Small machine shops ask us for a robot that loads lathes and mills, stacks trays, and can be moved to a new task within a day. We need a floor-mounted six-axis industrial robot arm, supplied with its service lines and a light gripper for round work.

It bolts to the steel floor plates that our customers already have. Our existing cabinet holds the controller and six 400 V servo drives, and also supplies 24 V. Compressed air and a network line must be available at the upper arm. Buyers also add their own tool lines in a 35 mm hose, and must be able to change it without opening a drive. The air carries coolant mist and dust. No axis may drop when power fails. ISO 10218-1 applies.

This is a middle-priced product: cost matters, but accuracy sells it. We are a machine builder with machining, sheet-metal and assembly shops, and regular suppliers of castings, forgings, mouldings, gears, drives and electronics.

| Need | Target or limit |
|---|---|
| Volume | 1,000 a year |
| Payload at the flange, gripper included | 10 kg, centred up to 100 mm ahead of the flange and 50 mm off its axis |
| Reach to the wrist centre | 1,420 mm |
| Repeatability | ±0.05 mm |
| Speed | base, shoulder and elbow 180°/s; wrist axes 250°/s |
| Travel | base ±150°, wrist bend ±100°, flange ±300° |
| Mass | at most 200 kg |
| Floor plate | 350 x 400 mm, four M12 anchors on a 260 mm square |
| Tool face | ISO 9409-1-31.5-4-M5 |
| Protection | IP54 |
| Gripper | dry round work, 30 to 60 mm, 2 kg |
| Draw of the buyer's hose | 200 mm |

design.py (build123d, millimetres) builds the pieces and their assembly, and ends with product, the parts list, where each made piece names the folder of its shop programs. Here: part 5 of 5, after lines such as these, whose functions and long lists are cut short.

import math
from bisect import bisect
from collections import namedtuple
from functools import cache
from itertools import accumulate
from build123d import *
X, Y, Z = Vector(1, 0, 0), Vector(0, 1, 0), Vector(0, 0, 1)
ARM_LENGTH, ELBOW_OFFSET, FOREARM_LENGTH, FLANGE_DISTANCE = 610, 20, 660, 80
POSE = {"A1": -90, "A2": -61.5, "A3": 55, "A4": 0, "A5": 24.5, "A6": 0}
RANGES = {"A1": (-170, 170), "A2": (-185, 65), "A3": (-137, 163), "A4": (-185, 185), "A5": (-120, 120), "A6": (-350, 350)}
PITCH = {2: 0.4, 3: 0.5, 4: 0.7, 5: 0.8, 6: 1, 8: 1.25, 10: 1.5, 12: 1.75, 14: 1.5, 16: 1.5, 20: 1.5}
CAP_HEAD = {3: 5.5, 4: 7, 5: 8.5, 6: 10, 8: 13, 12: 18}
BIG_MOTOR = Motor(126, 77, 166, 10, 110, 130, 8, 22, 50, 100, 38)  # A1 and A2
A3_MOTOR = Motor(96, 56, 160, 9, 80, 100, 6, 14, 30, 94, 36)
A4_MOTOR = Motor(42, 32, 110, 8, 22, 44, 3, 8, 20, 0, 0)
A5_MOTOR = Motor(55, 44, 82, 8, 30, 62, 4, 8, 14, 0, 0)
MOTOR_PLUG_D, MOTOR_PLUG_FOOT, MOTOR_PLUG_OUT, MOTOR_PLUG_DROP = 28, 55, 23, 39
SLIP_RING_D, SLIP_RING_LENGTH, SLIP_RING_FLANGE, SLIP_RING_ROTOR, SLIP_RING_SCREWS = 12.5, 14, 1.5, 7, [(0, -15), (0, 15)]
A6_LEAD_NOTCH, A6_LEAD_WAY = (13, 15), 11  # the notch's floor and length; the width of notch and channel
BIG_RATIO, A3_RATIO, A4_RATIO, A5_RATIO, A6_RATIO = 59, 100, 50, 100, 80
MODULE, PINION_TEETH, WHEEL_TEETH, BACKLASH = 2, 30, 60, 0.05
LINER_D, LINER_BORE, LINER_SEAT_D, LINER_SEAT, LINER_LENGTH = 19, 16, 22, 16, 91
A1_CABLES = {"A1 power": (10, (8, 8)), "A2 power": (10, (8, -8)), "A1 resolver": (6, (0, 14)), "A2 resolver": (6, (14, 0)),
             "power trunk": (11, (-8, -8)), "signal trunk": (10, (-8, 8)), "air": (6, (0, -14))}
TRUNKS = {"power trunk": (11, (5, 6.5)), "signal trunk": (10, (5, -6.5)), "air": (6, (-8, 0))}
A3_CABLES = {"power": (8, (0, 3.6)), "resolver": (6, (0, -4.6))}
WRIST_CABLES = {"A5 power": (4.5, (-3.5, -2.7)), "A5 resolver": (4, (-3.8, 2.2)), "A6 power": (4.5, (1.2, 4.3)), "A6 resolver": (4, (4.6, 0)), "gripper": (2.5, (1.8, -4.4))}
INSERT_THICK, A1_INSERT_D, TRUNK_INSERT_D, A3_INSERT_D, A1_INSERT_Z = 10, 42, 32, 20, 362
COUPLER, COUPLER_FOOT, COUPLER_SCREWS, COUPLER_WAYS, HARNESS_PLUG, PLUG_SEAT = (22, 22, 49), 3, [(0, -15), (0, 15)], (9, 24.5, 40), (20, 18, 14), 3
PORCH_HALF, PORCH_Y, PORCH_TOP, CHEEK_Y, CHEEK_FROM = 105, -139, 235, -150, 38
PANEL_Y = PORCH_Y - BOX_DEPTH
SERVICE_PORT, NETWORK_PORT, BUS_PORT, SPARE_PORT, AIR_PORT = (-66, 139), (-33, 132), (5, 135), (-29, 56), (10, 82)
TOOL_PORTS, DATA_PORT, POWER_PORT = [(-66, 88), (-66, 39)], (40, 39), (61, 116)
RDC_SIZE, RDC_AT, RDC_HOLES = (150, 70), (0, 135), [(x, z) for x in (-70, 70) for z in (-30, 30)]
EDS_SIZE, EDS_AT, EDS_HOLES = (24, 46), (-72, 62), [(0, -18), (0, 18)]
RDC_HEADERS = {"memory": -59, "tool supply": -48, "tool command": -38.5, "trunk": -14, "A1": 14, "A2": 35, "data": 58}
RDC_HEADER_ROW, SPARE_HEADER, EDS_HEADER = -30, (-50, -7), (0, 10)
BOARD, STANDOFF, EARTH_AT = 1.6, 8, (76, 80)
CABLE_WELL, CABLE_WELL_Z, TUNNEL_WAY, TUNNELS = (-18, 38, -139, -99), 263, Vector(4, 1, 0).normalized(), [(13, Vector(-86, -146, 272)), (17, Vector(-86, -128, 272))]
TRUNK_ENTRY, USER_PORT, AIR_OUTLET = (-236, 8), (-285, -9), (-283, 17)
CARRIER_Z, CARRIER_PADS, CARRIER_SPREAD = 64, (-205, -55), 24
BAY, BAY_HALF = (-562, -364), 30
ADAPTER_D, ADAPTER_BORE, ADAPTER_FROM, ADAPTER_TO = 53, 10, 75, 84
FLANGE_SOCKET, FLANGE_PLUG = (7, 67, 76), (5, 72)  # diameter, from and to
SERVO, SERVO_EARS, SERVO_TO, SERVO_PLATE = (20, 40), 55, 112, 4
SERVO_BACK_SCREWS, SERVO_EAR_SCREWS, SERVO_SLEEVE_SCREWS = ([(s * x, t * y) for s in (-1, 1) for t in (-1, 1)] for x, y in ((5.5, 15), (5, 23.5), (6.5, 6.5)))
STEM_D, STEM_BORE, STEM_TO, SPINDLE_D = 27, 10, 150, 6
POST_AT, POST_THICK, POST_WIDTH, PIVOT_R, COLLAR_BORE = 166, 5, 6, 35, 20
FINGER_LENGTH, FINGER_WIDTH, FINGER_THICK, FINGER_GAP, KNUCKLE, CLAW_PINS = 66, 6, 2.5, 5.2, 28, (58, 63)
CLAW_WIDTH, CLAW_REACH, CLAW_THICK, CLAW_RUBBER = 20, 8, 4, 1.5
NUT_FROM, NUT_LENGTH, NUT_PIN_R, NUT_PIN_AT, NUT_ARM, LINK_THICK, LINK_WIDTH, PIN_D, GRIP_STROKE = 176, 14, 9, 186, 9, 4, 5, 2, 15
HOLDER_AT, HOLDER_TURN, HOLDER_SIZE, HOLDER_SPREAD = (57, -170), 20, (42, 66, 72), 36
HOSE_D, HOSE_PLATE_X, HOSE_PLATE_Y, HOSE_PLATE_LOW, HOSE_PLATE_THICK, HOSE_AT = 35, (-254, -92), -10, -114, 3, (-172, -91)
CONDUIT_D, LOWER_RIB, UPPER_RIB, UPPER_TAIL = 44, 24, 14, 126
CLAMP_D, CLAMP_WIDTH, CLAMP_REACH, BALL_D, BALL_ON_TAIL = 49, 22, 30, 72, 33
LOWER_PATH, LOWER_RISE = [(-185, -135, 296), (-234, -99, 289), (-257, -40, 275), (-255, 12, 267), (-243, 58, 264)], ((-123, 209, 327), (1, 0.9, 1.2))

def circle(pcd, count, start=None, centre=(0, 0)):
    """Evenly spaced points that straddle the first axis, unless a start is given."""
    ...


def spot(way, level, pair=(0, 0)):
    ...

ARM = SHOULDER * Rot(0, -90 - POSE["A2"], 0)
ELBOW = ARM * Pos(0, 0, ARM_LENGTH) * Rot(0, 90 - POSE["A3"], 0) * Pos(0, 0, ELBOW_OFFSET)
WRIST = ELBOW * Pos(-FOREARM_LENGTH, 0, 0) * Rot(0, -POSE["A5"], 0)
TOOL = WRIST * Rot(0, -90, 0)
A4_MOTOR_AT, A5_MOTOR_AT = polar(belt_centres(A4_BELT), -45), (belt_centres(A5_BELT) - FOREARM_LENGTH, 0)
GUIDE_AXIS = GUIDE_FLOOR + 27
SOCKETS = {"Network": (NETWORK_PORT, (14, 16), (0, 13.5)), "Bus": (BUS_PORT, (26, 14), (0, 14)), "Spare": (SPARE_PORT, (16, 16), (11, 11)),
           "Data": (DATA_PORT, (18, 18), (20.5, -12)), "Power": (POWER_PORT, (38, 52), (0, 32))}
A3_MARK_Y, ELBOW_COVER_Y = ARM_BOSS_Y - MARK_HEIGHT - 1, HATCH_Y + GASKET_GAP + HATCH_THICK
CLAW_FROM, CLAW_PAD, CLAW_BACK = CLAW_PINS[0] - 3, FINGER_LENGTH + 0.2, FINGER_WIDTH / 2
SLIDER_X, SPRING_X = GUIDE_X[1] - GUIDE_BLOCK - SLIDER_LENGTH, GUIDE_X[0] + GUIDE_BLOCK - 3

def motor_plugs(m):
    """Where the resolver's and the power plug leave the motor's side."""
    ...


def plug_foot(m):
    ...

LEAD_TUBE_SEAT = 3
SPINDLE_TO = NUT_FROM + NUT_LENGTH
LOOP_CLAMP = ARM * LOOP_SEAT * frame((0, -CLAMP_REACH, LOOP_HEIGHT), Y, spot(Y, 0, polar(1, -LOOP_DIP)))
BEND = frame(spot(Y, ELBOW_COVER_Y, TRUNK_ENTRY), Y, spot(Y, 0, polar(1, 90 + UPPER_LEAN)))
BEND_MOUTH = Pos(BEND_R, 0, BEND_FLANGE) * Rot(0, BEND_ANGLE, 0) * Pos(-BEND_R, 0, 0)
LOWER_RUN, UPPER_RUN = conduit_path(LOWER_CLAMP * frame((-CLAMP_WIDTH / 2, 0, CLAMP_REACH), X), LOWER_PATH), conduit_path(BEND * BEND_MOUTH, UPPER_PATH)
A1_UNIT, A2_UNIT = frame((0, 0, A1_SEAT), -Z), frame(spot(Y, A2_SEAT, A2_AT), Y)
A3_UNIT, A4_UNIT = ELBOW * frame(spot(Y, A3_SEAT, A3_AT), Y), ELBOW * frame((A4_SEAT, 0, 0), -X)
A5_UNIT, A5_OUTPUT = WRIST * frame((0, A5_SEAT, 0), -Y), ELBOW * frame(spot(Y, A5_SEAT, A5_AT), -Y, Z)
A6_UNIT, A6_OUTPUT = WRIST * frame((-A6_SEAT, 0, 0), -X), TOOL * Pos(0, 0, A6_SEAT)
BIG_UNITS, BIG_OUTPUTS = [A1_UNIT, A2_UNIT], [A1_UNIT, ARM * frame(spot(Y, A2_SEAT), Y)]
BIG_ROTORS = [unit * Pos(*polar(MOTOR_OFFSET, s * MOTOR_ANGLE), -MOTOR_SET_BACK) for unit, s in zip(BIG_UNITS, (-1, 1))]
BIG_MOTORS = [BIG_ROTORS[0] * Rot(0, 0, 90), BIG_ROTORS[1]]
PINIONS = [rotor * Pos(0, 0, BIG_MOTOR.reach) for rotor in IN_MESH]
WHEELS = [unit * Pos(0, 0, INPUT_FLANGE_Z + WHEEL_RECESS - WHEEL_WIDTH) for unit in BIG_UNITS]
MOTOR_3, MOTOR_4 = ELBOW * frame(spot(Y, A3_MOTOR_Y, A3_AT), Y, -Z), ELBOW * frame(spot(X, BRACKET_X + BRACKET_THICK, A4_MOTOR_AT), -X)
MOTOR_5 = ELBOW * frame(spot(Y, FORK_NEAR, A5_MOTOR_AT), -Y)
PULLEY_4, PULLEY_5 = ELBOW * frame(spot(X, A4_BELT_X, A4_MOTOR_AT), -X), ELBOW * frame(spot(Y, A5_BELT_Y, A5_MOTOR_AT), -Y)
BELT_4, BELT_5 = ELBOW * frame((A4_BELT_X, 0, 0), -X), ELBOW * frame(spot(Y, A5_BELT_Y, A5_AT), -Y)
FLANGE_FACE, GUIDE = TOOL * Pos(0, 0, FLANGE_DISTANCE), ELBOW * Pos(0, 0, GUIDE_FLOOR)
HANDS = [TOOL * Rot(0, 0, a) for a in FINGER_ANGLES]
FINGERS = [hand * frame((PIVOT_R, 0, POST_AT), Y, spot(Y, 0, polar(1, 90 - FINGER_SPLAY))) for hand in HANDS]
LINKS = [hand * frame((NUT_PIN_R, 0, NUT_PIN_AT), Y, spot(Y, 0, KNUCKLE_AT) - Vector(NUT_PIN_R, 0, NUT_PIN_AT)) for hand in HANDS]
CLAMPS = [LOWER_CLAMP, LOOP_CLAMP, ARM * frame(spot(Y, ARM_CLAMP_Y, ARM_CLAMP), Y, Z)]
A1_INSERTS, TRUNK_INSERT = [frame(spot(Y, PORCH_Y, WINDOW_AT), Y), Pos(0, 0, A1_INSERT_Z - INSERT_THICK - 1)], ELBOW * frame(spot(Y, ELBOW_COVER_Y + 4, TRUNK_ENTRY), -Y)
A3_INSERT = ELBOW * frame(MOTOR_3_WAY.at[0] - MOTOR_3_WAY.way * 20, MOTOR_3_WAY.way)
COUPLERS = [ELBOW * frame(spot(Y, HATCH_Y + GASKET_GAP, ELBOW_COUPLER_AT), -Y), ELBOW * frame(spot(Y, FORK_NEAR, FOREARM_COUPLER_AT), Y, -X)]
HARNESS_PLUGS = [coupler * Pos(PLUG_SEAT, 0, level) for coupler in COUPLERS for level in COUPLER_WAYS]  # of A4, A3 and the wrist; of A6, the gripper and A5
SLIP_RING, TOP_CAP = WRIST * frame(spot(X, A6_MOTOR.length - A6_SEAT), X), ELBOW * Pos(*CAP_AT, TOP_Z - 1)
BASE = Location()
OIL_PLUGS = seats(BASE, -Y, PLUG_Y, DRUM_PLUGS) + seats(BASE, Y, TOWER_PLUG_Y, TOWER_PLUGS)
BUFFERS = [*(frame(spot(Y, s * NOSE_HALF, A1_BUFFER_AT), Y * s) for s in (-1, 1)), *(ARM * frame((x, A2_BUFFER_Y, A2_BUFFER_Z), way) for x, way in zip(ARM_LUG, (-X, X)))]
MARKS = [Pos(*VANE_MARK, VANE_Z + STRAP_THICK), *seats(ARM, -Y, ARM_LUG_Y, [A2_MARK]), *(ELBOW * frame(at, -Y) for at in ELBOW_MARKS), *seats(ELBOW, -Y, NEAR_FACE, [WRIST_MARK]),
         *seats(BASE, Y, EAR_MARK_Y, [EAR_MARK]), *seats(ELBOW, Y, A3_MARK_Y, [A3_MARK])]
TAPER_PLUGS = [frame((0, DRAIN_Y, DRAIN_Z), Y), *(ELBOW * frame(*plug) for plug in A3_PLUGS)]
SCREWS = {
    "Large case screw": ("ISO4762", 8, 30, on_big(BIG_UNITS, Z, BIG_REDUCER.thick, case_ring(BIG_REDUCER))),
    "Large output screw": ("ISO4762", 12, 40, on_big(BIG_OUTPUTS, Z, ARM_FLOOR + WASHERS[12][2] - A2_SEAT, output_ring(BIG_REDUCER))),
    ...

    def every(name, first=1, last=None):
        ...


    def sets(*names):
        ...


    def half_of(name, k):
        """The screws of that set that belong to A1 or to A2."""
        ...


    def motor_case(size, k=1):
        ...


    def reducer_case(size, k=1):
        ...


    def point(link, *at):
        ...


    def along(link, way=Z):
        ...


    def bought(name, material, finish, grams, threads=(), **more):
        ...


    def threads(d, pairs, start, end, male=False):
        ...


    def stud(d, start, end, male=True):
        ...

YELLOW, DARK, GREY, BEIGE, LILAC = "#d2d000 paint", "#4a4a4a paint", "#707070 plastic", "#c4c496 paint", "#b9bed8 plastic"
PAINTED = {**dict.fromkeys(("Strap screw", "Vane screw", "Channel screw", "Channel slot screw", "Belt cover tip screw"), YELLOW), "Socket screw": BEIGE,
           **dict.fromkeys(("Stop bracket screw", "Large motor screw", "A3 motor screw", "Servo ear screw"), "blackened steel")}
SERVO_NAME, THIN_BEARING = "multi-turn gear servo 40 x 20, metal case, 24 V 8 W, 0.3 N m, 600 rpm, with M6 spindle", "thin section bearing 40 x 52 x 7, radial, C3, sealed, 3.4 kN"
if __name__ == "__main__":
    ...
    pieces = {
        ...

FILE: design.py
        "Conduit bend": bought("flanged conduit bend, 45 degrees, with clip for 44 mm", "PA6", GREY, 48),
        "Trunnion bush": bought("plain plastic bush 14 x 16 x 13", "PA6", "white plastic", 1), "Lead tube": bought("stainless capillary tube 3.5 x 2.8", "stainless steel", "stainless steel", 2.3),
        "Earth lug": bought("ring terminal M5, 2.5 mm2", "copper", "tin", 0.5), "Earth washer": bought("toothed lock washer M5", "steel", "zinc steel", 0.25),
        "Service socket": bought("round panel socket M16, 5 poles, 30 V 2 A", "brass", "nickel", 20, stud(16, 0, -12)),
        "Air coupling": bought("self-closing air coupling M16, 10 bar", "brass", BEIGE, 60, stud(16, 0, -12)),
        "Air outlet": bought("self-closing push-in bulkhead fitting M16, 6 mm tube, 10 bar", "brass", "#4a4a4a plastic", 22, stud(16, 0, -12)),
        "Network socket": bought("flanged RJ45 socket IP65", "zinc", BEIGE, 25), "Bus socket": bought("flanged field bus socket IP65", "zinc", BEIGE, 35),
        "Spare socket": bought("flanged round socket M23 with cap, 12 poles", "zinc", BEIGE, 45),  # four poles are wired, for two measuring inputs
        "Tool socket": bought("round panel socket M16, 8 poles, 60 V 4 A", "brass", BEIGE, 25, stud(16, 0, -12) + stud(16, 4, 14)),
        "Tool plug": bought("round plug M16, 8 poles, 60 V 4 A, on its floor cable", "PA6", LILAC, 50, stud(16, 5, 14, False)),
        "Data socket": bought("rectangular socket 3A with locking clip, 24 V 4 A and data", "zinc", BEIGE, 70),
        "Data plug": bought("rectangular plug 3A, 24 V 4 A and data, on its floor cable", "PA6", LILAC, 80),
        "Power socket": bought("motor socket with latch, 36 poles, 630 V 20 A", "zinc", BEIGE, 220),
        "Power plug": bought("hooded motor plug with locking clip, 36 poles, 630 V 20 A, on its floor cable", "aluminium", LILAC, 450),
        "Gripper servo case": bought(SERVO_NAME, "aluminium", "#383838 paint", 60,
                                     threads(3, SERVO_BACK_SCREWS, ADAPTER_TO, ADAPTER_TO + 7) + threads(3, SERVO_EAR_SCREWS, SERVO_TO, SERVO_TO - 4)),
        "Gripper servo spindle": bought(SERVO_NAME, "stainless steel", "stainless steel", 20, stud(SPINDLE_D, STEM_TO, SPINDLE_TO) + stud(3, SPINDLE_TO, SPINDLE_TO - 8, False)),
        "Swivel holder": bought("dress pack swivel holder, clip for 35 mm hose", "PA6", GREY, 160, threads(5, circle(HOLDER_SPREAD, 2, 90), 0, 10)),
        "Conduit clamp": bought("conduit clip 44 with M8 stud", "PA6", GREY, 25, stud(8, 0, -9)), "Conduit clamp nut": {"bought": "ISO4035 M8"},
        "Ball protector": bought("conduit ball protector, clip for 44 mm", "PA6", GREY, 90),
        "Lower conduit": bought("corrugated conduit 44, lower length", "TPE", GREY, 110, flexible=True),
        "Upper conduit": bought("corrugated conduit 44, upper length", "TPE", GREY, 100, flexible=True),

        "Tool hose": bought("smooth protective hose 35 with M20 bulkhead fitting", "TPE", GREY, 140,
                            [{"male": True, "d": 20, "pitch": 1.5, "from": list(spot(Y, HOSE_PLATE_Y, HOSE_AT)), "to": list(spot(Y, HOSE_PLATE_Y + 11, HOSE_AT))}], flexible=True),
        "Hose nut": bought("gland nut M20x1.5", "brass", "nickel", 8, stud(20, 0, 5, False)),
        **{name: bought(f"hardened pull dowel ISO 8735, {size}", "steel", "bright steel", grams)
           for name, size, grams in (("A5 dowel", "5 x 12", 1.5), ("A5 stop pin", "8 x 18", 5.5), ("A3 stop pin", "12 x 32", 25))},
        **{name: bought(f"hardened diamond locating pin, {size}", "steel", "bright steel", grams)
           for name, size, grams in (("Large dowel", "10 x 30", 15), ("A3 dowel", "8 x 24", 7.8), ("A4 dowel", "4 x 12", 1),
                                     ("A5 diamond dowel", "5 x 12 with M3 pulling thread", 1.3), ("Tool dowel", "4 x 8", 0.7), ("Gripper dowel", "5 x 10", 1.2))},
        "Large output washer": {"bought": "ISO7089 M12"}, "A3 output washer": {"bought": "ISO7089 M8"},  # 300 HV, under screws of grade 10.9
        "Finger pin": {"bought": "ISO2338 2x10"}, "Link pin": {"bought": "ISO2338 2x8"},
        "Spindle stop washer": {"bought": "ISO7089 M3"}, "Belt cover screw": {"bought": "TAPPING 2.9x13"},
        **{name: {"bought": f"{standard} M{d}x{length}", **({"finish": PAINTED[name]} if name in PAINTED else {})} for name, (standard, d, length, _) in SCREWS.items()},
    }

    GUIDE_BOX = ["Carrier plate-1", "Guide channel-1", "Guide block-1", "Guide block-2", "Return spring-1", "Swivel holder-1"]
    bodies = {
        "base": ["Pedestal-1", "Large reducer output-1"],
        "column": ["Column-1", "Sleeve seal-1", "Stop strap-1", "Zero vane-1", "Zero mark-1", "Zero mark-7", "Cable insert-2", "Buffer-1", "Buffer-2", "Conduit clamp-1", "Lower conduit-1",
                   *every("Oil plug", 1, 4), *every("Large case O-ring", 1, 2), *every("Large pilot O-ring", 1, 2),
                   *motor_case("Large", 1), *motor_case("Large", 2), *reducer_case("Large", 1), *reducer_case("Large", 2),
                   *sets("Large case screw", "Large motor screw", "Strap screw", "Vane screw")],
        **{f"A{k} input": [f"Large reducer input-{k}", f"Centre gear-{k}", *half_of("Centre gear screw", k)] for k in (1, 2)},
        **{f"A{k} rotor": [f"Large motor rotor-{k}", f"Drive pinion-{k}", f"Pinion screw-{k}"] for k in (1, 2)},
        "link arm": ["Link arm-1", "Arm cover-1", "Small arm cover-1", "Large reducer output-2", "A3 reducer output-1", "Buffer-3", "Buffer-4", "Zero mark-2",
                     "Conduit bracket-1", "Conduit clamp-2", "Conduit clamp nut-1", "Conduit clamp-3", *half_of("Large output screw", 2), *sets("Arm cover screw", "A3 output screw", "Conduit bracket screw"),
                     *every("Large output washer", 9, 16), *every("A3 output washer", 1, 8), "Large dowel-2", "A3 dowel-1",
                     "A3 stop pin-1", "Large carrier O-ring-2", "A3 carrier O-ring-1"],
        "elbow": ["Elbow housing-1", "Elbow cover-1", "Elbow gasket-1", "Motor bracket-1", "A4 belt-1", "Stop dog-1", "A3 buffer-1", "A3 thin buffer-1", "A3 case O-ring-1", "A3 pilot O-ring-1",
                  "Hose plate-1", "Tool hose-1", "Hose nut-1", "Conduit bend-1", "Bend O-ring-1", "Upper conduit-1", "Ball protector-1", *GUIDE_BOX, *every("Zero mark", 3, 5), "Zero mark-8",
                  "Trunk insert-1", "A3 cable insert-1", "User socket-1", "Air outlet-1", "Harness coupler-1", *every("Harness plug", 1, 3), *half_of("Coupler screw", 1),
                  *every("Taper plug", 2, 3), *motor_case("A3"), *motor_case("A4"), *reducer_case("A3"), *reducer_case("A4"),
                  *sets("A3 case screw", "A3 motor screw", "A4 case screw", "A4 motor screw", "Motor bracket screw", "Elbow cover screw", "Bend screw",
                        "Carrier front screw", "Carrier rear screw", "Guide block screw", "Channel screw", "Channel slot screw", "Hose plate screw")],
        "slider": ["Guide slider-1"],
        "A3 rotor": ["A3 motor rotor-1", "A3 reducer input-1"],
        "A4 input": ["A4 reducer input-1", "A4 large pulley-1", *every("A4 pulley screw")],
        "A4 rotor": ["A4 motor rotor-1", "A4 small pulley-1", "Pulley set screw-1"],
        "forearm": ["Forearm-1", "A4 reducer output-1", "A5 reducer output-1", "A5 belt-1", "Cable liner-1", "Belt cover-1", "Cable cover-1", "Belt cover seal-1", "Cable cover seal-1",
                    "Top cap-1", "Cap O-ring-1", "A5 stop pin-1", "Wrist bearing outer ring-1", "Pulley bearing outer ring-1", "Zero mark-6",
                    "Harness coupler-2", *every("Harness plug", 4, 6), *half_of("Coupler screw", 2),
                    "A4 dowel-1", "A5 dowel-1", "A5 diamond dowel-1", *every("Belt cover screw", 1, 4), *motor_case("A5"),
                    *sets("A4 output screw", "A5 output screw", "A5 motor screw", "Cable cover screw", "Belt cover tip screw")],
        "A5 input": ["A5 reducer input-1", "A5 large pulley-1", "Pulley bearing inner ring-1", *every("A5 pulley screw")],
        "A5 rotor": ["A5 motor rotor-1", "A5 small pulley-1", "Pulley set screw-2"],
        "wrist": ["Wrist body-1", "Trunnion-1", "Trunnion bush-1", "Wrist bearing inner ring-1", "Bearing spacer-1", *reducer_case("A5"), *reducer_case("A6"), *motor_case("A6"),
                  "Slip ring case-1", *every("A5 buffer", 1, 2), *sets("A5 case screw", "A6 case screw", "Trunnion screw", "Slip ring screw")],
        "A6 rotor": ["A6 motor rotor-1", "A6 reducer input-1"],
        "hand": ["Tool flange-1", "A6 reducer output-1", "Tool dowel-1", "Gripper dowel-1", "Gripper adapter-1", "Gripper servo case-1", "Servo plate-1", "Gripper stem-1", "Gripper cage-1",
                 "Lead tube-1", "Slip ring rotor-1", "Flange socket-1", *sets("Flange screw", "Adapter screw", "Servo back screw", "Servo ear screw", "Stem screw", "Cage locking screw")],
        "spindle": ["Gripper servo spindle-1", "Spindle stop washer-1", "Spindle stop screw-1"],
        "nut": ["Spindle nut-1", *every("Link pin", 1, 3)],
        **{f"finger {k}": [f"Claw-{k}", f"Claw pad-{k}", *every("Finger bar", 2 * k - 1, 2 * k), *every("Finger pin", 4 * k - 3, 4 * k)] for k in (1, 2, 3)},
        **{f"link {k}": [f"Finger link-{k}"] for k in (1, 2, 3)},
    }

    def hinge(name, on, moves, place, way=Z, **more):
        travel = {"range": [limit - POSE[name] for limit in RANGES[name]]} if name in RANGES else {}
        return {"name": name, "type": "hinge", "on": on, "moves": moves, "at": point(place, 0, 0, 0), "axis": along(place, way), **travel, **more}

    SLIDER_TRAVEL, GRIP_TURNS = SLIDER_X - CARRIER_PADS[0] - CAP_HEAD[6] / 2, 360 * GRIP_STROKE / PITCH[SPINDLE_D]
    joints = [
        hinge("A1", "base", "column", A1_UNIT), hinge("A2", "column", "link arm", A2_UNIT, -Z), hinge("A3", "link arm", "elbow", A3_UNIT, -Z),
        hinge("A4", "elbow", "forearm", A4_UNIT, -Z), hinge("A5", "forearm", "wrist", WRIST, -Y), hinge("A6", "wrist", "hand", A6_UNIT, -Z),
        hinge("A1 input", "column", "A1 input", A1_UNIT), hinge("A1 rotor", "column", "A1 rotor", BIG_ROTORS[0]),
        hinge("A2 input", "column", "A2 input", A2_UNIT), hinge("A2 rotor", "column", "A2 rotor", BIG_ROTORS[1]),
        hinge("A3 rotor", "elbow", "A3 rotor", MOTOR_3), hinge("A4 input", "elbow", "A4 input", A4_UNIT), hinge("A4 rotor", "elbow", "A4 rotor", MOTOR_4),
        hinge("A5 input", "forearm", "A5 input", A5_OUTPUT), hinge("A5 rotor", "forearm", "A5 rotor", MOTOR_5), hinge("A6 rotor", "wrist", "A6 rotor", A6_UNIT),
        hinge("grip", "hand", "spindle", TOOL * Pos(0, 0, SERVO_TO - 6), range=[0, GRIP_TURNS]),
        {"name": "nut", "type": "slide", "on": "hand", "moves": "nut", "at": point(TOOL, 0, 0, NUT_FROM), "axis": along(TOOL), "range": [-GRIP_STROKE, 0]},
        *(hinge(f"finger {k}", "hand", f"finger {k}", finger) for k, finger in enumerate(FINGERS, 1)),
        *(hinge(f"link {k}", "nut", f"link {k}", link) for k, link in enumerate(LINKS, 1)),
        # the user's process hose, which draws this slider against its spring, is not fitted
        {"name": "hose slider", "type": "slide", "on": "elbow", "moves": "slider", "at": point(ELBOW, SLIDER_X, 0, GUIDE_AXIS), "axis": along(ELBOW, -X), "range": [0, SLIDER_TRAVEL]},
    ]

    def reduces(axis, follower, ratio, size, k=1):
        part = "case" if axis in ("A1", "A5") else "output"  # the part that the moving link carries
        return {"follows": f"{axis} {follower}", "drive": axis, "ratio": ratio, "between": [f"{size} reducer input-{k}", f"{size} reducer {part}-{k}"], "unit": True}

    couples = [
        reduces("A1", "input", BIG_RATIO, "Large", 1), reduces("A2", "input", BIG_RATIO, "Large", 2), reduces("A3", "rotor", -A3_RATIO, "A3"),
        reduces("A4", "input", A4_RATIO, "A4"), reduces("A5", "input", A5_RATIO + 1, "A5"), reduces("A6", "rotor", A6_RATIO, "A6"),
        *({"follows": f"A{k} rotor", "drive": f"A{k} input", "ratio": -WHEEL_TEETH / PINION_TEETH, "between": [f"Drive pinion-{k}", f"Centre gear-{k}"]} for k in (1, 2)),
        *({"follows": f"{a} rotor", "drive": f"{a} input", "between": [f"{a} small pulley-1", f"{a} large pulley-1"], "belt": f"{a} belt-1"} for a in ("A4", "A5")),
        {"follows": "nut", "drive": "grip", "ratio": -PITCH[SPINDLE_D] / 360, "between": ["Spindle nut-1", "Gripper servo spindle-1"]},
    ]

    LINK_FRAMES = {"base": BASE, "column": BASE, "link arm": ARM, "elbow": ELBOW, "forearm": ELBOW, "wrist": WRIST, "hand": WRIST}

    def via(body, at, way, link=None):
        link = link or LINK_FRAMES[body]
        return [body, point(link, *at), along(link, Vector(way))]

    def cable(d, finish, *through):
        return {"d": d, "finish": finish, "through": list(through)}

    def at_plug(body, motor, m, k):
        y, z = motor_plugs(m)[k]
        return via(body, (plug_foot(m) + MOTOR_PLUG_OUT, y, z + MOTOR_PLUG_DROP), -Z, motor)

    def beside(middle, place, side):
        """The way of a cable that keeps its place in a bundle; the place is measured from side at the first point."""
        through, before = [], Vector(middle[0][2])
        for body, *pair in middle:
            at, way = map(Vector, pair)
            side, before = side - (before + way) * side.dot(way) / (1 + before.dot(way)), way
            through.append(via(body, at + side * place[0] + way.cross(side) * place[1], way, BASE))
        return through

    def in_insert(body, insert, place):
        return [via(body, (*place, z), Z, insert) for z in (0, INSERT_THICK)]

    def behind(port, way=Y, dx=0, dz=0):
        return via("base", (port[0] + dx, PANEL_Y + 12, port[1] + dz), way)

    def at_header(name, way=(0, 0.6, 1)):
        return via("base", (RDC_AT[0] + RDC_HEADERS[name], PORCH_Y - 16, RDC_AT[1] + RDC_HEADER_ROW), way)

    # Between its two inserts the bundle hangs in a loop, so that A1 twists 0.6 m of it.
    A1_LOOP = [*in_insert("base", A1_INSERTS[0], (0, 0)), via("base", (8, 30, 32), Y), via("base", (4, 92, 82), Z), via("base", (0, 46, 128), -Y), via("base", (0, 0, 176), Z),
               *in_insert("column", A1_INSERTS[1], (0, 0))]
    # Only its two clips hold the loop of A2. Its points on the column are where it hangs at the middle of the range
    FLEXING_CONDUIT = [via("column", LOWER_RUN @ 1, LOWER_RUN % 1), via("column", *LOWER_RISE), *(via("link arm", (s * CLAMP_WIDTH / 2, 0, CLAMP_REACH), X, clamp) for clamp in CLAMPS[1:] for s in (-1, 1)),
                       via("elbow", UPPER_RUN @ 1 + (UPPER_RUN % 1) * UPPER_TAIL, -(UPPER_RUN % 1))]
    CONDUIT = [*(via("column", LOWER_RUN @ (k / 5), LOWER_RUN % (k / 5)) for k in range(1, 5)), *FLEXING_CONDUIT,
               *(via("elbow", UPPER_RUN @ (k / 4), -(UPPER_RUN % (k / 4))) for k in range(4, -1, -1)), via("elbow", (0, 0, 0), -Z, ELBOW * BEND * BEND_MOUTH), *in_insert("elbow", TRUNK_INSERT, (0, 0))]

    def up_a1(name, finish, start, *beyond):
        d, place = A1_CABLES[name]
        return cable(d, finish, *start, *beside(A1_LOOP, place, X), *beyond)

    def trunk(name, finish, start, arch, down, tunnel, lift, *beyond):
        """Up through A1, over into the cable well, out by a tunnel and through the conduit into the elbow."""
        mouth = TUNNELS[tunnel][1] + Z * lift
        return up_a1(name, finish, start, via("column", *arch), via("column", down, -Z), *(via("column", mouth + TUNNEL_WAY * s, -TUNNEL_WAY) for s in (72, 0)),
                     *beside(CONDUIT[::-1], TRUNKS[name][1], TRUNK_INSERT.x_axis.direction)[::-1], *beyond)

    def into_coupler(k, y, level):
        return via(("elbow", "forearm")[k], (-COUPLER[0] / 2, y, level), X, COUPLERS[k])

    def from_plug(k, y, z=0):
        return via("elbow" if k < 3 else "forearm", (HARNESS_PLUG[0], y, z), X, HARNESS_PLUGS[k])

    def to_motor_3(name, finish, k, *bow):
        d, (_, v) = A3_CABLES[name]
        return cable(d, finish, from_plug(1, v), via("elbow", (-118, 36, v - 9), (1, -0.45, -0.7)), *in_insert("elbow", A3_INSERT, (0, v)),
                     via("elbow", (-56.5 + v / 2, -38 - v, v - 42), (0.1, -0.7, -0.7)), via("elbow", *bow), at_plug("elbow", MOTOR_3, A3_MOTOR, k))

    # Between the two couplers the wrist's cables lie loose in the liner, so that A4 twists 0.3 m of them.
    A4_LOOP = [from_plug(2, 0), via("elbow", (-140, 10, 8), -Y), via("elbow", (-161, -10, 6), -X), via("elbow", (-225, 0, 0), -X), via("forearm", (BAY[1], 0, 0), -X), into_coupler(1, 0, 34)]

    def to_wrist(k, z):
        """From its plug over motor 5, slack under the cable cover, and in through the trunnion."""
        return [from_plug(k, z), via("forearm", (-462, 14, z + 10), Y), via("forearm", (-482, 48, z + 4), -X), via("forearm", (-590, 47.5, z - 14), -X),
                via("forearm", (16 - FOREARM_LENGTH, 49, z + 1), -X), via("wrist", (0, 33, z + 0.4), -Y)]

    # Supply rails, all from the controller's cabinet, which is left out:
    #   400 V three-phase from six servo drives, by the power plug (20 A a pole): A1, A2 5.5 A rated and 16 A peak (1.5 mm2);
    #   A3 2.5 and 8 A (0.75 mm2); A4, A5 0.7 and 2.2 A, A6 0.5 and 1.5 A (0.25 mm2). Each motor cable has its earth core, and the pedestal its own.
    #   24 V 3 A for the six brakes, from the cabinet's brake outputs, by the power plug and a pair in each motor cable.
    #   24 V 0.5 A for the converter board, by the data plug, which also carries its data line back.
    #   24 V 1 A for the gripper's servo, by the upper tool plug and a fuse on the converter board; its command pair comes by the lower one.
    #   These four cores go on by the signal trunk, the two couplers, the slip ring and the flange's socket.
    # Each resolver and winding sensor has its input on the converter board: A1 and A2 by cables of their own, A3 to A6 by the signal trunk.
    # The mastering probe and the user's two measuring switches reach that board by the service and the spare socket.
    # The power trunk has 24 cores. The signal trunk has 28: 16 for resolvers and sensors, 4 for the gripper and 8 for the user socket.
    # The stop button, gate and enabling switch act in the cabinet: on two channels they cut the drives and drop the brakes.
    POWER, SIGNAL = "black rubber", "#303030 plastic"
    cables = [
        up_a1("A1 power", POWER, [behind(POWER_PORT, (-0.4, 0.55, -0.75), -8, -23)], via("column", (14, -26, 400), (0.3, -1, 0.2)), via("column", (62, -72, 432), (1, -0.2, 1)),
              at_plug("column", BIG_MOTORS[0], BIG_MOTOR, 1)),
        up_a1("A1 resolver", SIGNAL, [at_header("A1", (0.2, -0.7, -0.7))], via("column", (16, -20, 424), (0.2, -1, 0.9)), via("column", (42, -60, 458), (1, -0.6, 1)), at_plug("column", BIG_MOTORS[0], BIG_MOTOR, 0)),
        up_a1("A2 power", POWER, [behind(POWER_PORT, (-0.6, 0.6, -0.5), 3, -25)], via("column", (19, -44, 393), (0.3, -1, 0)), at_plug("column", BIG_MOTORS[1], BIG_MOTOR, 1)),
        up_a1("A2 resolver", SIGNAL, [at_header("A2", (0.1, -0.7, -0.7))], via("column", (19, -24, 381), (0.2, -1, 0)), via("column", (34, -80, 384), (0.1, -1, 0.2)), at_plug("column", BIG_MOTORS[1], BIG_MOTOR, 0)),
        trunk("power trunk", POWER, [behind(POWER_PORT, (-0.62, 0.56, -0.55), -16, -14)], ((9, -42, 393), (0.45, -1, -0.15)), (22, -119, 310), 0, 0, into_coupler(0, 5, 36)),
        trunk("signal trunk", SIGNAL, [at_header("trunk", (0.33, -0.85, -0.42))], ((13, -32, 405), (0.4, -1, 0)), (24, -107, 306), 1, -3, into_coupler(0, -5.5, 36)),
        trunk("air", "#3060b0 plastic", [behind(AIR_PORT)], ((4, -38, 380), (0.2, -1, -0.2)), (8, -107, 302), 1, 5.2, via("elbow", (-265, 42, 12), (-1, 0, 0.2)),
              via("elbow", spot(Y, ELBOW_COVER_Y - 12, AIR_OUTLET), Y)),
        cable(4, SIGNAL, via("elbow", spot(Y, ELBOW_COVER_Y - 12, USER_PORT), -Y), via("elbow", spot(Y, 50, USER_PORT) + X * 13, X), into_coupler(0, 0, 18)),
        to_motor_3("power", POWER, 1, (-24, -55, -86), (0.8, -0.1, -0.5)), to_motor_3("resolver", SIGNAL, 0, (-40, -68, -82), (0.5, -0.6, -0.6)),
        *(cable(d, finish, from_plug(0, s), via("elbow", (-138 + s, 44, -10), (0, -1, -1)), via("elbow", (0, s, -A4_MOTOR.length), Z, MOTOR_4)) for d, finish, s in ((4.5, POWER, 2.5), (4, SIGNAL, -2.5))),
        *(cable(d, POWER if "power" in name else SIGNAL, *beside(A4_LOOP, place, Y)) for name, (d, place) in WRIST_CABLES.items()),
        *(cable(WRIST_CABLES[name][0], finish, from_plug(5, z), via("forearm", (-460, 16, z - 2), (-0.3, 1, 0)), via("forearm", (A5_MOTOR_AT[0] + A5_MOTOR.square / 2, 33, z - 4), -X))
          for name, finish, z in (("A5 power", POWER, 2.3), ("A5 resolver", SIGNAL, -2.3))),
        *(cable(WRIST_CABLES[name][0], finish, *to_wrist(3, z), via("wrist", (3, A6_LEAD_NOTCH[0], z - 1.5), -Y)) for name, finish, z in (("A6 power", POWER, 3.5), ("A6 resolver", SIGNAL, -0.9))),
        cable(WRIST_CABLES["gripper"][0], SIGNAL, *to_wrist(4, -4.3), via("wrist", (9, 23, -2.5), (1, -0.2, 0.2)), via("wrist", (18, 13, -1), -Y), via("wrist", (18, SLIP_RING_D / 2, 0), -Y)),
        cable(WRIST_CABLES["gripper"][0], SIGNAL, via("hand", (0, 0, LEAD_TUBE_SEAT), -Z, SLIP_RING), via("hand", (0, 0, FLANGE_SOCKET[1] + LEAD_TUBE_SEAT), Z, TOOL)),
        cable(4, SIGNAL, behind(DATA_PORT), via("base", (58, -162, 62), (0.4, 0, 1)), at_header("data")),
        cable(3, "#58a030 plastic", behind(POWER_PORT, (0, 1, -0.5), 16, -16), via("base", (EARTH_AT[0], PORCH_Y - 2, EARTH_AT[1] + 6), (0, 1, -0.3))),  # earth
        cable(2.5, SIGNAL, via("base", (EDS_AT[0], PORCH_Y - 14, EDS_AT[1] + EDS_HEADER[1]), (0, -0.6, 1)), at_header("memory")),
        *(cable(3, SIGNAL, behind(port), via("base", (port[0] + 6, -168, port[1] + 6), (0.7, 0.7, 0.7)), at_header(name)) for port, name in zip(TOOL_PORTS, ("tool supply", "tool command"))),
        *(cable(3, SIGNAL, behind((x, z)), via("base", (x, PORCH_Y - STANDOFF - BOARD, z + 2), Y)) for x, z in (SERVICE_PORT, NETWORK_PORT, BUS_PORT)),
        cable(3, SIGNAL, behind(SPARE_PORT), via("base", (-33, -170, 85), Z), via("base", spot(Y, PORCH_Y - 16, RDC_AT) + spot(Y, 0, SPARE_HEADER), (0, 1, 0.6))),
        cable(CONDUIT_D, GREY, *FLEXING_CONDUIT),  # the conduit's length that flexes with A2 and A3
    ]

    def put(names, link=BASE, way=Z, travel=40):
        return {"put": [names] if isinstance(names, str) else names, "from": along(link, way), "travel": travel}

    def each(name, places, numbers, travel=20, way=Z):
        return [put(f"{name}-{k}", places[k - 1], way, travel) for k in numbers]

    def fasten(name, k=None, more=0):
        names = half_of(name, k) if k else every(name)
        return put(names, SCREWS[name][3][0 if k == 1 else -1], Z, SCREWS[name][2] + 2 + more)

    def washers(name, k=None):
        step = fasten(f"{name} screw", k)
        return {**step, "put": [copy.replace("screw", "washer") for copy in step["put"]]}

    def laid(name, how):
        return {"put": [name], "in_place": how}

    def group(name, *steps):
        return {"group": name, "steps": [{"put": steps[0]}, *steps[1:]]}

    def motor(size, k=1):
        return [*motor_case(size, k), f"{size} motor rotor-{k}"]

    def reducer(size, k=1):
        return [*reducer_case(size, k), f"{size} reducer output-{k}", f"{size} reducer input-{k}"]

    def finger_steps(k):
        return [group(f"finger {k}", [f"Claw-{k}"], put(f"Claw pad-{k}", FINGERS[k - 1], -Y, 10), put(f"Finger bar-{2 * k - 1}", FINGERS[k - 1], -Z), put(f"Finger bar-{2 * k}", FINGERS[k - 1]),
                      put(every("Finger pin", 4 * k - 1, 4 * k), FINGERS[k - 1], Z, 11)),
                put(f"@finger {k}", FINGERS[k - 1], Y, 20), put(every("Finger pin", 4 * k - 3, 4 * k - 2), FINGERS[k - 1], Z, 11)]

    # The belts are endless: each is hung on its motor's pulley and slid sideways onto the large one, and the motor is drawn back before its screws are tightened.
    # The cables are drawn in before their contacts are clipped into the plugs and the covers go on.
    # The gearboxes are filled last, through their plugs, and each screw in metal gets thread locker.
    order = [
        {"put": ["Pedestal-1"]}, put("Large dowel-1"), *each("Taper plug", TAPER_PLUGS, [1]),
        *(step for k in (1, 2) for step in (
            group(f"reducer {k}", reducer("Large", k), laid(f"Large case O-ring-{k}", "opened"), put(f"Large carrier O-ring-{k}", BIG_UNITS[k - 1]),
                  put(f"Centre gear-{k}", WHEELS[k - 1], -Z), fasten("Centre gear screw", k)),
            group(f"motor {k}", motor("Large", k), laid(f"Large pilot O-ring-{k}", "opened"), put(f"Drive pinion-{k}", PINIONS[k - 1], Z, 50), fasten("Pinion screw", k)))),
        group("column", ["Column-1"], *each("Zero mark", MARKS, [7], 8), put("Sleeve seal-1", A1_UNIT, Z, 90), put("@reducer 1", A1_UNIT, Z, 90), fasten("Large case screw", 1)),
        put("@column", BASE, Z, 60), washers("Large output", 1), fasten("Large output screw", 1), put("Sleeve O-ring-1", BASE, -Z), put("Cable sleeve-1", BASE, -Z, 150), fasten("Sleeve screw"),
        put("Cable insert-1", BASE, -Y), put("Cable insert-2", BASE, Z, 15), put("@reducer 2", A2_UNIT, Z, 90), fasten("Large case screw", 2),
        *(step for k in (1, 2) for step in (put(f"@motor {k}", BIG_MOTORS[k - 1], -Z, 90), fasten("Large motor screw", k, BIG_MOTOR.length + 20))),
        *each("Oil plug", OIL_PLUGS, (1, 2, 3, 4)), *each("Buffer", BUFFERS, (1, 2)), put("Stop strap-1", BASE, -Y, 10), fasten("Strap screw"),
        put("Zero vane-1"), fasten("Vane screw"), put("Stop bracket-1", BASE, -Y), fasten("Stop bracket screw"),
        group("link arm", ["Link arm-1"], *each("Zero mark", MARKS, [2], 8), put(["Large dowel-2", "A3 dowel-1", "A3 stop pin-1"], ARM, -Y), *each("Buffer", BUFFERS, (3, 4))),
        put("@link arm", ARM, Y, 70), washers("Large output", 2), fasten("Large output screw", 2),
        group("reducer 3", reducer("A3"), laid("A3 case O-ring-1", "opened"), put("A3 carrier O-ring-1", A3_UNIT)),
        group("motor 3", motor("A3"), laid("A3 pilot O-ring-1", "opened")),
        group("reducer 4", reducer("A4"), put("A4 large pulley-1", BELT_4, -Z), fasten("A4 pulley screw")),
        group("motor 4", ["Motor bracket-1"], put(motor("A4"), MOTOR_4, -Z), fasten("A4 motor screw"), put("A4 small pulley-1", PULLEY_4), fasten("Pulley set screw", 1)),
        group("elbow", ["Elbow housing-1"], *each("Zero mark", MARKS, [8], 8), *each("Taper plug", TAPER_PLUGS, (2, 3)), put("A3 cable insert-1", A3_INSERT, Z, 30),
              put("@reducer 3", A3_UNIT, Z, 70), put("Stop dog-1", A3_UNIT), fasten("A3 case screw"), put(["A3 buffer-1", "A3 thin buffer-1"], A3_UNIT),
              put("@motor 4", ELBOW, Y, 100), put("@reducer 4", A4_UNIT, Z, 70), fasten("A4 case screw"), laid("A4 belt-1", "wound"), fasten("Motor bracket screw")),
        put("@elbow", ARM, -Y, 30), washers("A3 output"), fasten("A3 output screw"), put("@motor 3", MOTOR_3, -Z, 80), fasten("A3 motor screw", more=A3_MOTOR.length + 20),
        group("forearm", ["Forearm-1"], put("A4 dowel-1", ELBOW, X), put("Cable liner-1", ELBOW, X)),
        put("@forearm", ELBOW, -X, LINER_LENGTH), {"put": every("A4 output screw"), "path": [[travel * c for c in along(ELBOW, way)] for way, travel in ((-X, 30), (Y, 90))]},
        put("Harness coupler-2", ELBOW, Y, 90), fasten("Coupler screw", 2),
        put(["Pulley bearing inner ring-1", "Pulley bearing outer ring-1"], ELBOW, -Y),
        group("motor 6", motor("A6"), put(["Slip ring case-1", "Slip ring rotor-1"], SLIP_RING), fasten("Slip ring screw"), put("Lead tube-1", TOOL, Z, 100)),
        group("tool flange", ["Tool flange-1"], put("Tool dowel-1", TOOL, -Z)),
        group("wrist", ["Wrist body-1"], put(every("A5 buffer", 1, 2), WRIST, Y), put(reducer("A5"), A5_UNIT), fasten("A5 case screw"), put("@motor 6", A6_UNIT, Z, 105), put(reducer("A6"), A6_UNIT),
              fasten("A6 case screw"), put("@tool flange", TOOL), fasten("Flange screw"), put("Flange socket-1", TOOL)),
        put("@wrist", ELBOW, -X, 95), put(["A5 dowel-1", "A5 diamond dowel-1"], A5_OUTPUT), fasten("A5 output screw"), put("A5 stop pin-1", ELBOW, Y),
        group("trunnion", ["Trunnion-1"], put(["Wrist bearing inner ring-1", "Wrist bearing outer ring-1"], ELBOW, -Y), put("Bearing spacer-1", ELBOW, -Y), put("Trunnion bush-1", ELBOW, Y)),
        put("@trunnion", ELBOW, Y), fasten("Trunnion screw"),
        group("motor 5", motor("A5"), put("A5 small pulley-1", PULLEY_5), fasten("Pulley set screw", 2)),
        put("@motor 5", ELBOW, Y, 100), put("A5 large pulley-1", BELT_5), fasten("A5 pulley screw"), laid("A5 belt-1", "wound"), fasten("A5 motor screw"),
        *each("Harness plug", HARNESS_PLUGS, (4, 5, 6), 10, X),
        put("Belt cover seal-1", ELBOW, -Y), put("Belt cover-1", ELBOW, -Y), put(every("Belt cover screw", 1, 4), ELBOW, Y, 15), fasten("Belt cover tip screw"),
        put("Cable cover seal-1", ELBOW, Y), put("Cable cover-1", ELBOW, Y), fasten("Cable cover screw"),
        group("top cap", ["Top cap-1"], laid("Cap O-ring-1", "opened")), put("@top cap", ELBOW),
        group("elbow cover", ["Elbow cover-1"], put(["Trunk insert-1", "User socket-1", "Air outlet-1", "Bend O-ring-1"], ELBOW, Y), put("Conduit bend-1", ELBOW, Y), fasten("Bend screw"),
              put("Harness coupler-1", ELBOW, -Y), fasten("Coupler screw", 1), *each("Harness plug", HARNESS_PLUGS, (1, 2, 3), 10, X)),
        put("Elbow gasket-1", ELBOW, Y, 10), put("@elbow cover", ELBOW, Y, 55), fasten("Elbow cover screw"),
        put(["Arm cover-1", "Small arm cover-1"], ARM, Y), fasten("Arm cover screw"), put("Conduit bracket-1", ARM, Y), fasten("Conduit bracket screw"),
        *each("Conduit clamp", CLAMPS, (2, 3)), put("Conduit clamp nut-1", LOOP_CLAMP, -Z, 10), *each("Zero mark", MARKS, (1, 3, 4, 5, 6), 8),
        put(every("Standoff", 1, 6), BASE, -Y), put(["Converter board-1", "Memory board-1"], BASE, -Y), fasten("Board screw"),
        put("Earth lug-1", BASE, -Y), put("Earth washer-1", BASE, -Y), fasten("Earth screw"), put("Box gasket-1", BASE, -Y),
        group("connector box", ["Connector box-1"], put([f"{name} socket-1" for name in (*SOCKETS, "Service", "Tool")] + ["Tool socket-2", "Air coupling-1"], BASE, -Y), fasten("Socket screw")),
        put("@connector box", BASE, -Y, 70), fasten("Box screw"), put(["Power plug-1", "Data plug-1", "Tool plug-1", "Tool plug-2"], BASE, -Y, 20),
        group("carrier", ["Carrier plate-1"], put(["Guide block-1", "Guide block-2", "Swivel holder-1"], ELBOW), fasten("Guide block screw")),
        put("@carrier", ELBOW), fasten("Carrier front screw"), fasten("Carrier rear screw"), put("Return spring-1", ELBOW, X, 5), put("Guide slider-1", ELBOW, Z, 60),
        put("Guide channel-1", ELBOW, Z, 60), fasten("Channel screw"), fasten("Channel slot screw"), put("Hose plate-1", ELBOW, -Z), fasten("Hose plate screw"),
        laid("Tool hose-1", "threaded"), put("Hose nut-1", ELBOW, Y, 12), *each("Conduit clamp", CLAMPS, [1]),
        laid("Lower conduit-1", "threaded"), laid("Upper conduit-1", "threaded"), put("Ball protector-1", ELBOW, UPPER_RUN % 1, UPPER_TAIL + 10),
        group("servo", ["Gripper servo case-1", "Gripper servo spindle-1"], put("Gripper adapter-1", TOOL, -Z), put("Gripper dowel-1", TOOL, -Z), fasten("Servo back screw")),
        put("@servo", TOOL), fasten("Adapter screw"),
        group("stem", ["Gripper stem-1"], put("Servo plate-1", TOOL, -Z), fasten("Stem screw")),
        put("@stem", TOOL, Z, 85), fasten("Servo ear screw"), put("Gripper cage-1", TOOL, Z, 55), *each("Cage locking screw", SCREWS["Cage locking screw"][3], (1, 2), 12),
        group("nut", ["Spindle nut-1"], *each("Finger link", HANDS, (1, 2, 3)), *each("Link pin", LINKS, (1, 2, 3), 9)),
        put("@nut", TOOL, Z, 20), put("Spindle stop washer-1", TOOL), fasten("Spindle stop screw"),
        *(step for k in (1, 2, 3) for step in finger_steps(k)),
    ]

    product = {
        "name": "Six-axis industrial robot arm",
        "yearly": 1000,
        "pieces": pieces,
        "bodies": bodies,
        "joins": [
            *([f"Zero mark-{k}", f"{host}-1", "press"] for k, host in enumerate(("Zero vane", "Link arm", *["Elbow housing"] * 3, "Forearm", "Column", "Elbow housing"), 1)),
            *([copy, "Forearm-1", "press"] for copy in ("Cap O-ring-1", "A5 stop pin-1", "A5 dowel-1", "A5 diamond dowel-1", "Pulley bearing outer ring-1")),
            ["Cap O-ring-1", "Top cap-1", "press"], ["Sleeve seal-1", "Column-1", "press"], ["Wrist bearing inner ring-1", "Trunnion-1", "press"],
            ["Tool dowel-1", "Tool flange-1", "press"], ["Gripper dowel-1", "Gripper adapter-1", "press"], ["A3 stop pin-1", "Link arm-1", "press"], ["Cable liner-1", "Forearm-1", "snap"],
            ["Large dowel-1", "Pedestal-1", "press"], ["Large dowel-2", "Link arm-1", "press"], ["A3 dowel-1", "Link arm-1", "press"], ["A4 dowel-1", "Forearm-1", "press"],
            ["Cable insert-1", "Pedestal-1", "press"], ["Cable insert-2", "Column-1", "press"], ["Trunk insert-1", "Elbow cover-1", "press"], ["A3 cable insert-1", "Elbow housing-1", "press"],
            *([pad, "Stop dog-1", "glue"] for pad in ("A3 buffer-1", "A3 thin buffer-1")), *([f"A5 buffer-{k}", "Wrist body-1", "press"] for k in (1, 2)),
            ["Lead tube-1", "Slip ring rotor-1", "glue"], ["Lead tube-1", "Flange socket-1", "glue"], ["Flange socket-1", "Tool flange-1", "glue"], ["Trunnion bush-1", "Trunnion-1", "glue"],
            *([f"Claw pad-{k}", f"Claw-{k}", "glue"] for k in (1, 2, 3)), *([f"{cover} cover seal-1", "Forearm-1", "glue"] for cover in ("Belt", "Cable")),
            # the gripper's m6 pins are a light drive fit, and are set with retaining compound
            *([f"Link pin-{k}", "Spindle nut-1", "press"] for k in (1, 2, 3)),
            *([pin, bar, "press"] for k in (1, 2, 3) for pin in every("Finger pin", 4 * k - 3, 4 * k) for bar in every("Finger bar", 2 * k - 1, 2 * k)),
            *([f"Harness plug-{k}", f"Harness coupler-{(k + 2) // 3}", "clamp"] for k in range(1, 7)),
            ["Power plug-1", "Power socket-1", "clamp"], ["Data socket-1", "Data plug-1", "clamp"], ["Swivel holder-1", "Tool hose-1", "clamp"],
            ["Conduit clamp-1", "Lower conduit-1", "clamp"], ["Conduit bend-1", "Upper conduit-1", "clamp"], ["Ball protector-1", "Upper conduit-1", "clamp"],
        ],
        "joints": joints,
        "couples": couples,
        "loops": [{"between": [f"link {k}", f"finger {k}"], "at": point(finger, KNUCKLE, 0, 0), "axis": along(finger)} for k, finger in enumerate(FINGERS, 1)],
        "stops": [{"joint": "hose slider", "at": 0, "between": ["Guide slider-1", "Guide block-2"]},
                  {"joint": "hose slider", "at": SLIDER_TRAVEL, "between": ["Guide slider-1", "Carrier front screw-1"]}],
        "springs": [{"copy": "Return spring-1", "from": ["elbow", point(ELBOW, SPRING_X, 0, GUIDE_AXIS)], "to": ["slider", point(ELBOW, SLIDER_X, 0, GUIDE_AXIS)]}],
        "cables": cables,

        "drives": [
            *({"joint": axis, "by": [f"{size} motor stator-{k}", f"{size} motor rotor-{k}"], "rated": rated, "peak": peak, "speed": speed, "brake": True}
              for axis, size, k, rated, peak, speed in (("A1", "Large", 1, 400, 1000, 220), ("A2", "Large", 2, 560, 1300, 210), ("A3", "A3", 1, 160, 450, 270),
                                                        ("A4", "A4", 1, 22, 60, 381), ("A5", "A5", 1, 28, 57, 311), ("A6", "A6", 1, 11, 29, 490))),
            {"joint": "grip", "by": ["Gripper servo case-1", "Gripper servo spindle-1"], "rated": 0.12, "peak": 0.3, "speed": 3600},
        ],
        # The flange carries 10 kg in all. This small gripper holds 2 kg by friction, on work of 27 to 69 mm.
        "tools": [{"on": "Tool flange-1", "at": point(FLANGE_FACE, 0, 0, 0), "payload_kg": 10},
                  {"on": "Gripper cage-1", "at": point(TOOL, 0, 0, POST_AT + CLAW_PAD + CLAW_THICK / 2), "payload_kg": 2}],
        # Each claw is drilled and reamed between its two bars, and the three stay together as a set.
        "tolerances": {"together": [["Finger bar", "Claw"]]},
        "order": order,
        "show": [
            {"move": {"A2": 22, "A3": 28, "A5": 22}, "seconds": 1}, {"move": {"grip": GRIP_TURNS}, "seconds": 1.4},
            {"move": {"A1": 35, "A2": -14, "A3": 22, "A4": 70, "A5": 40, "A6": -90}, "seconds": 1.1},
            {"move": {"A1": 70, "A2": 18, "A3": 34, "A4": 0, "A5": 20, "A6": 180}, "seconds": 1.1}, {"move": {"grip": 0}, "seconds": 1.4},
            {"move": {"A1": 0, "A2": 0, "A3": 0, "A5": 0, "A6": 0}, "seconds": 1.1},
        ],
        "spec": {"grams": 165000, "ip": 54},
        "stands": False,
        "mounted": ["Pedestal-1"],
    }
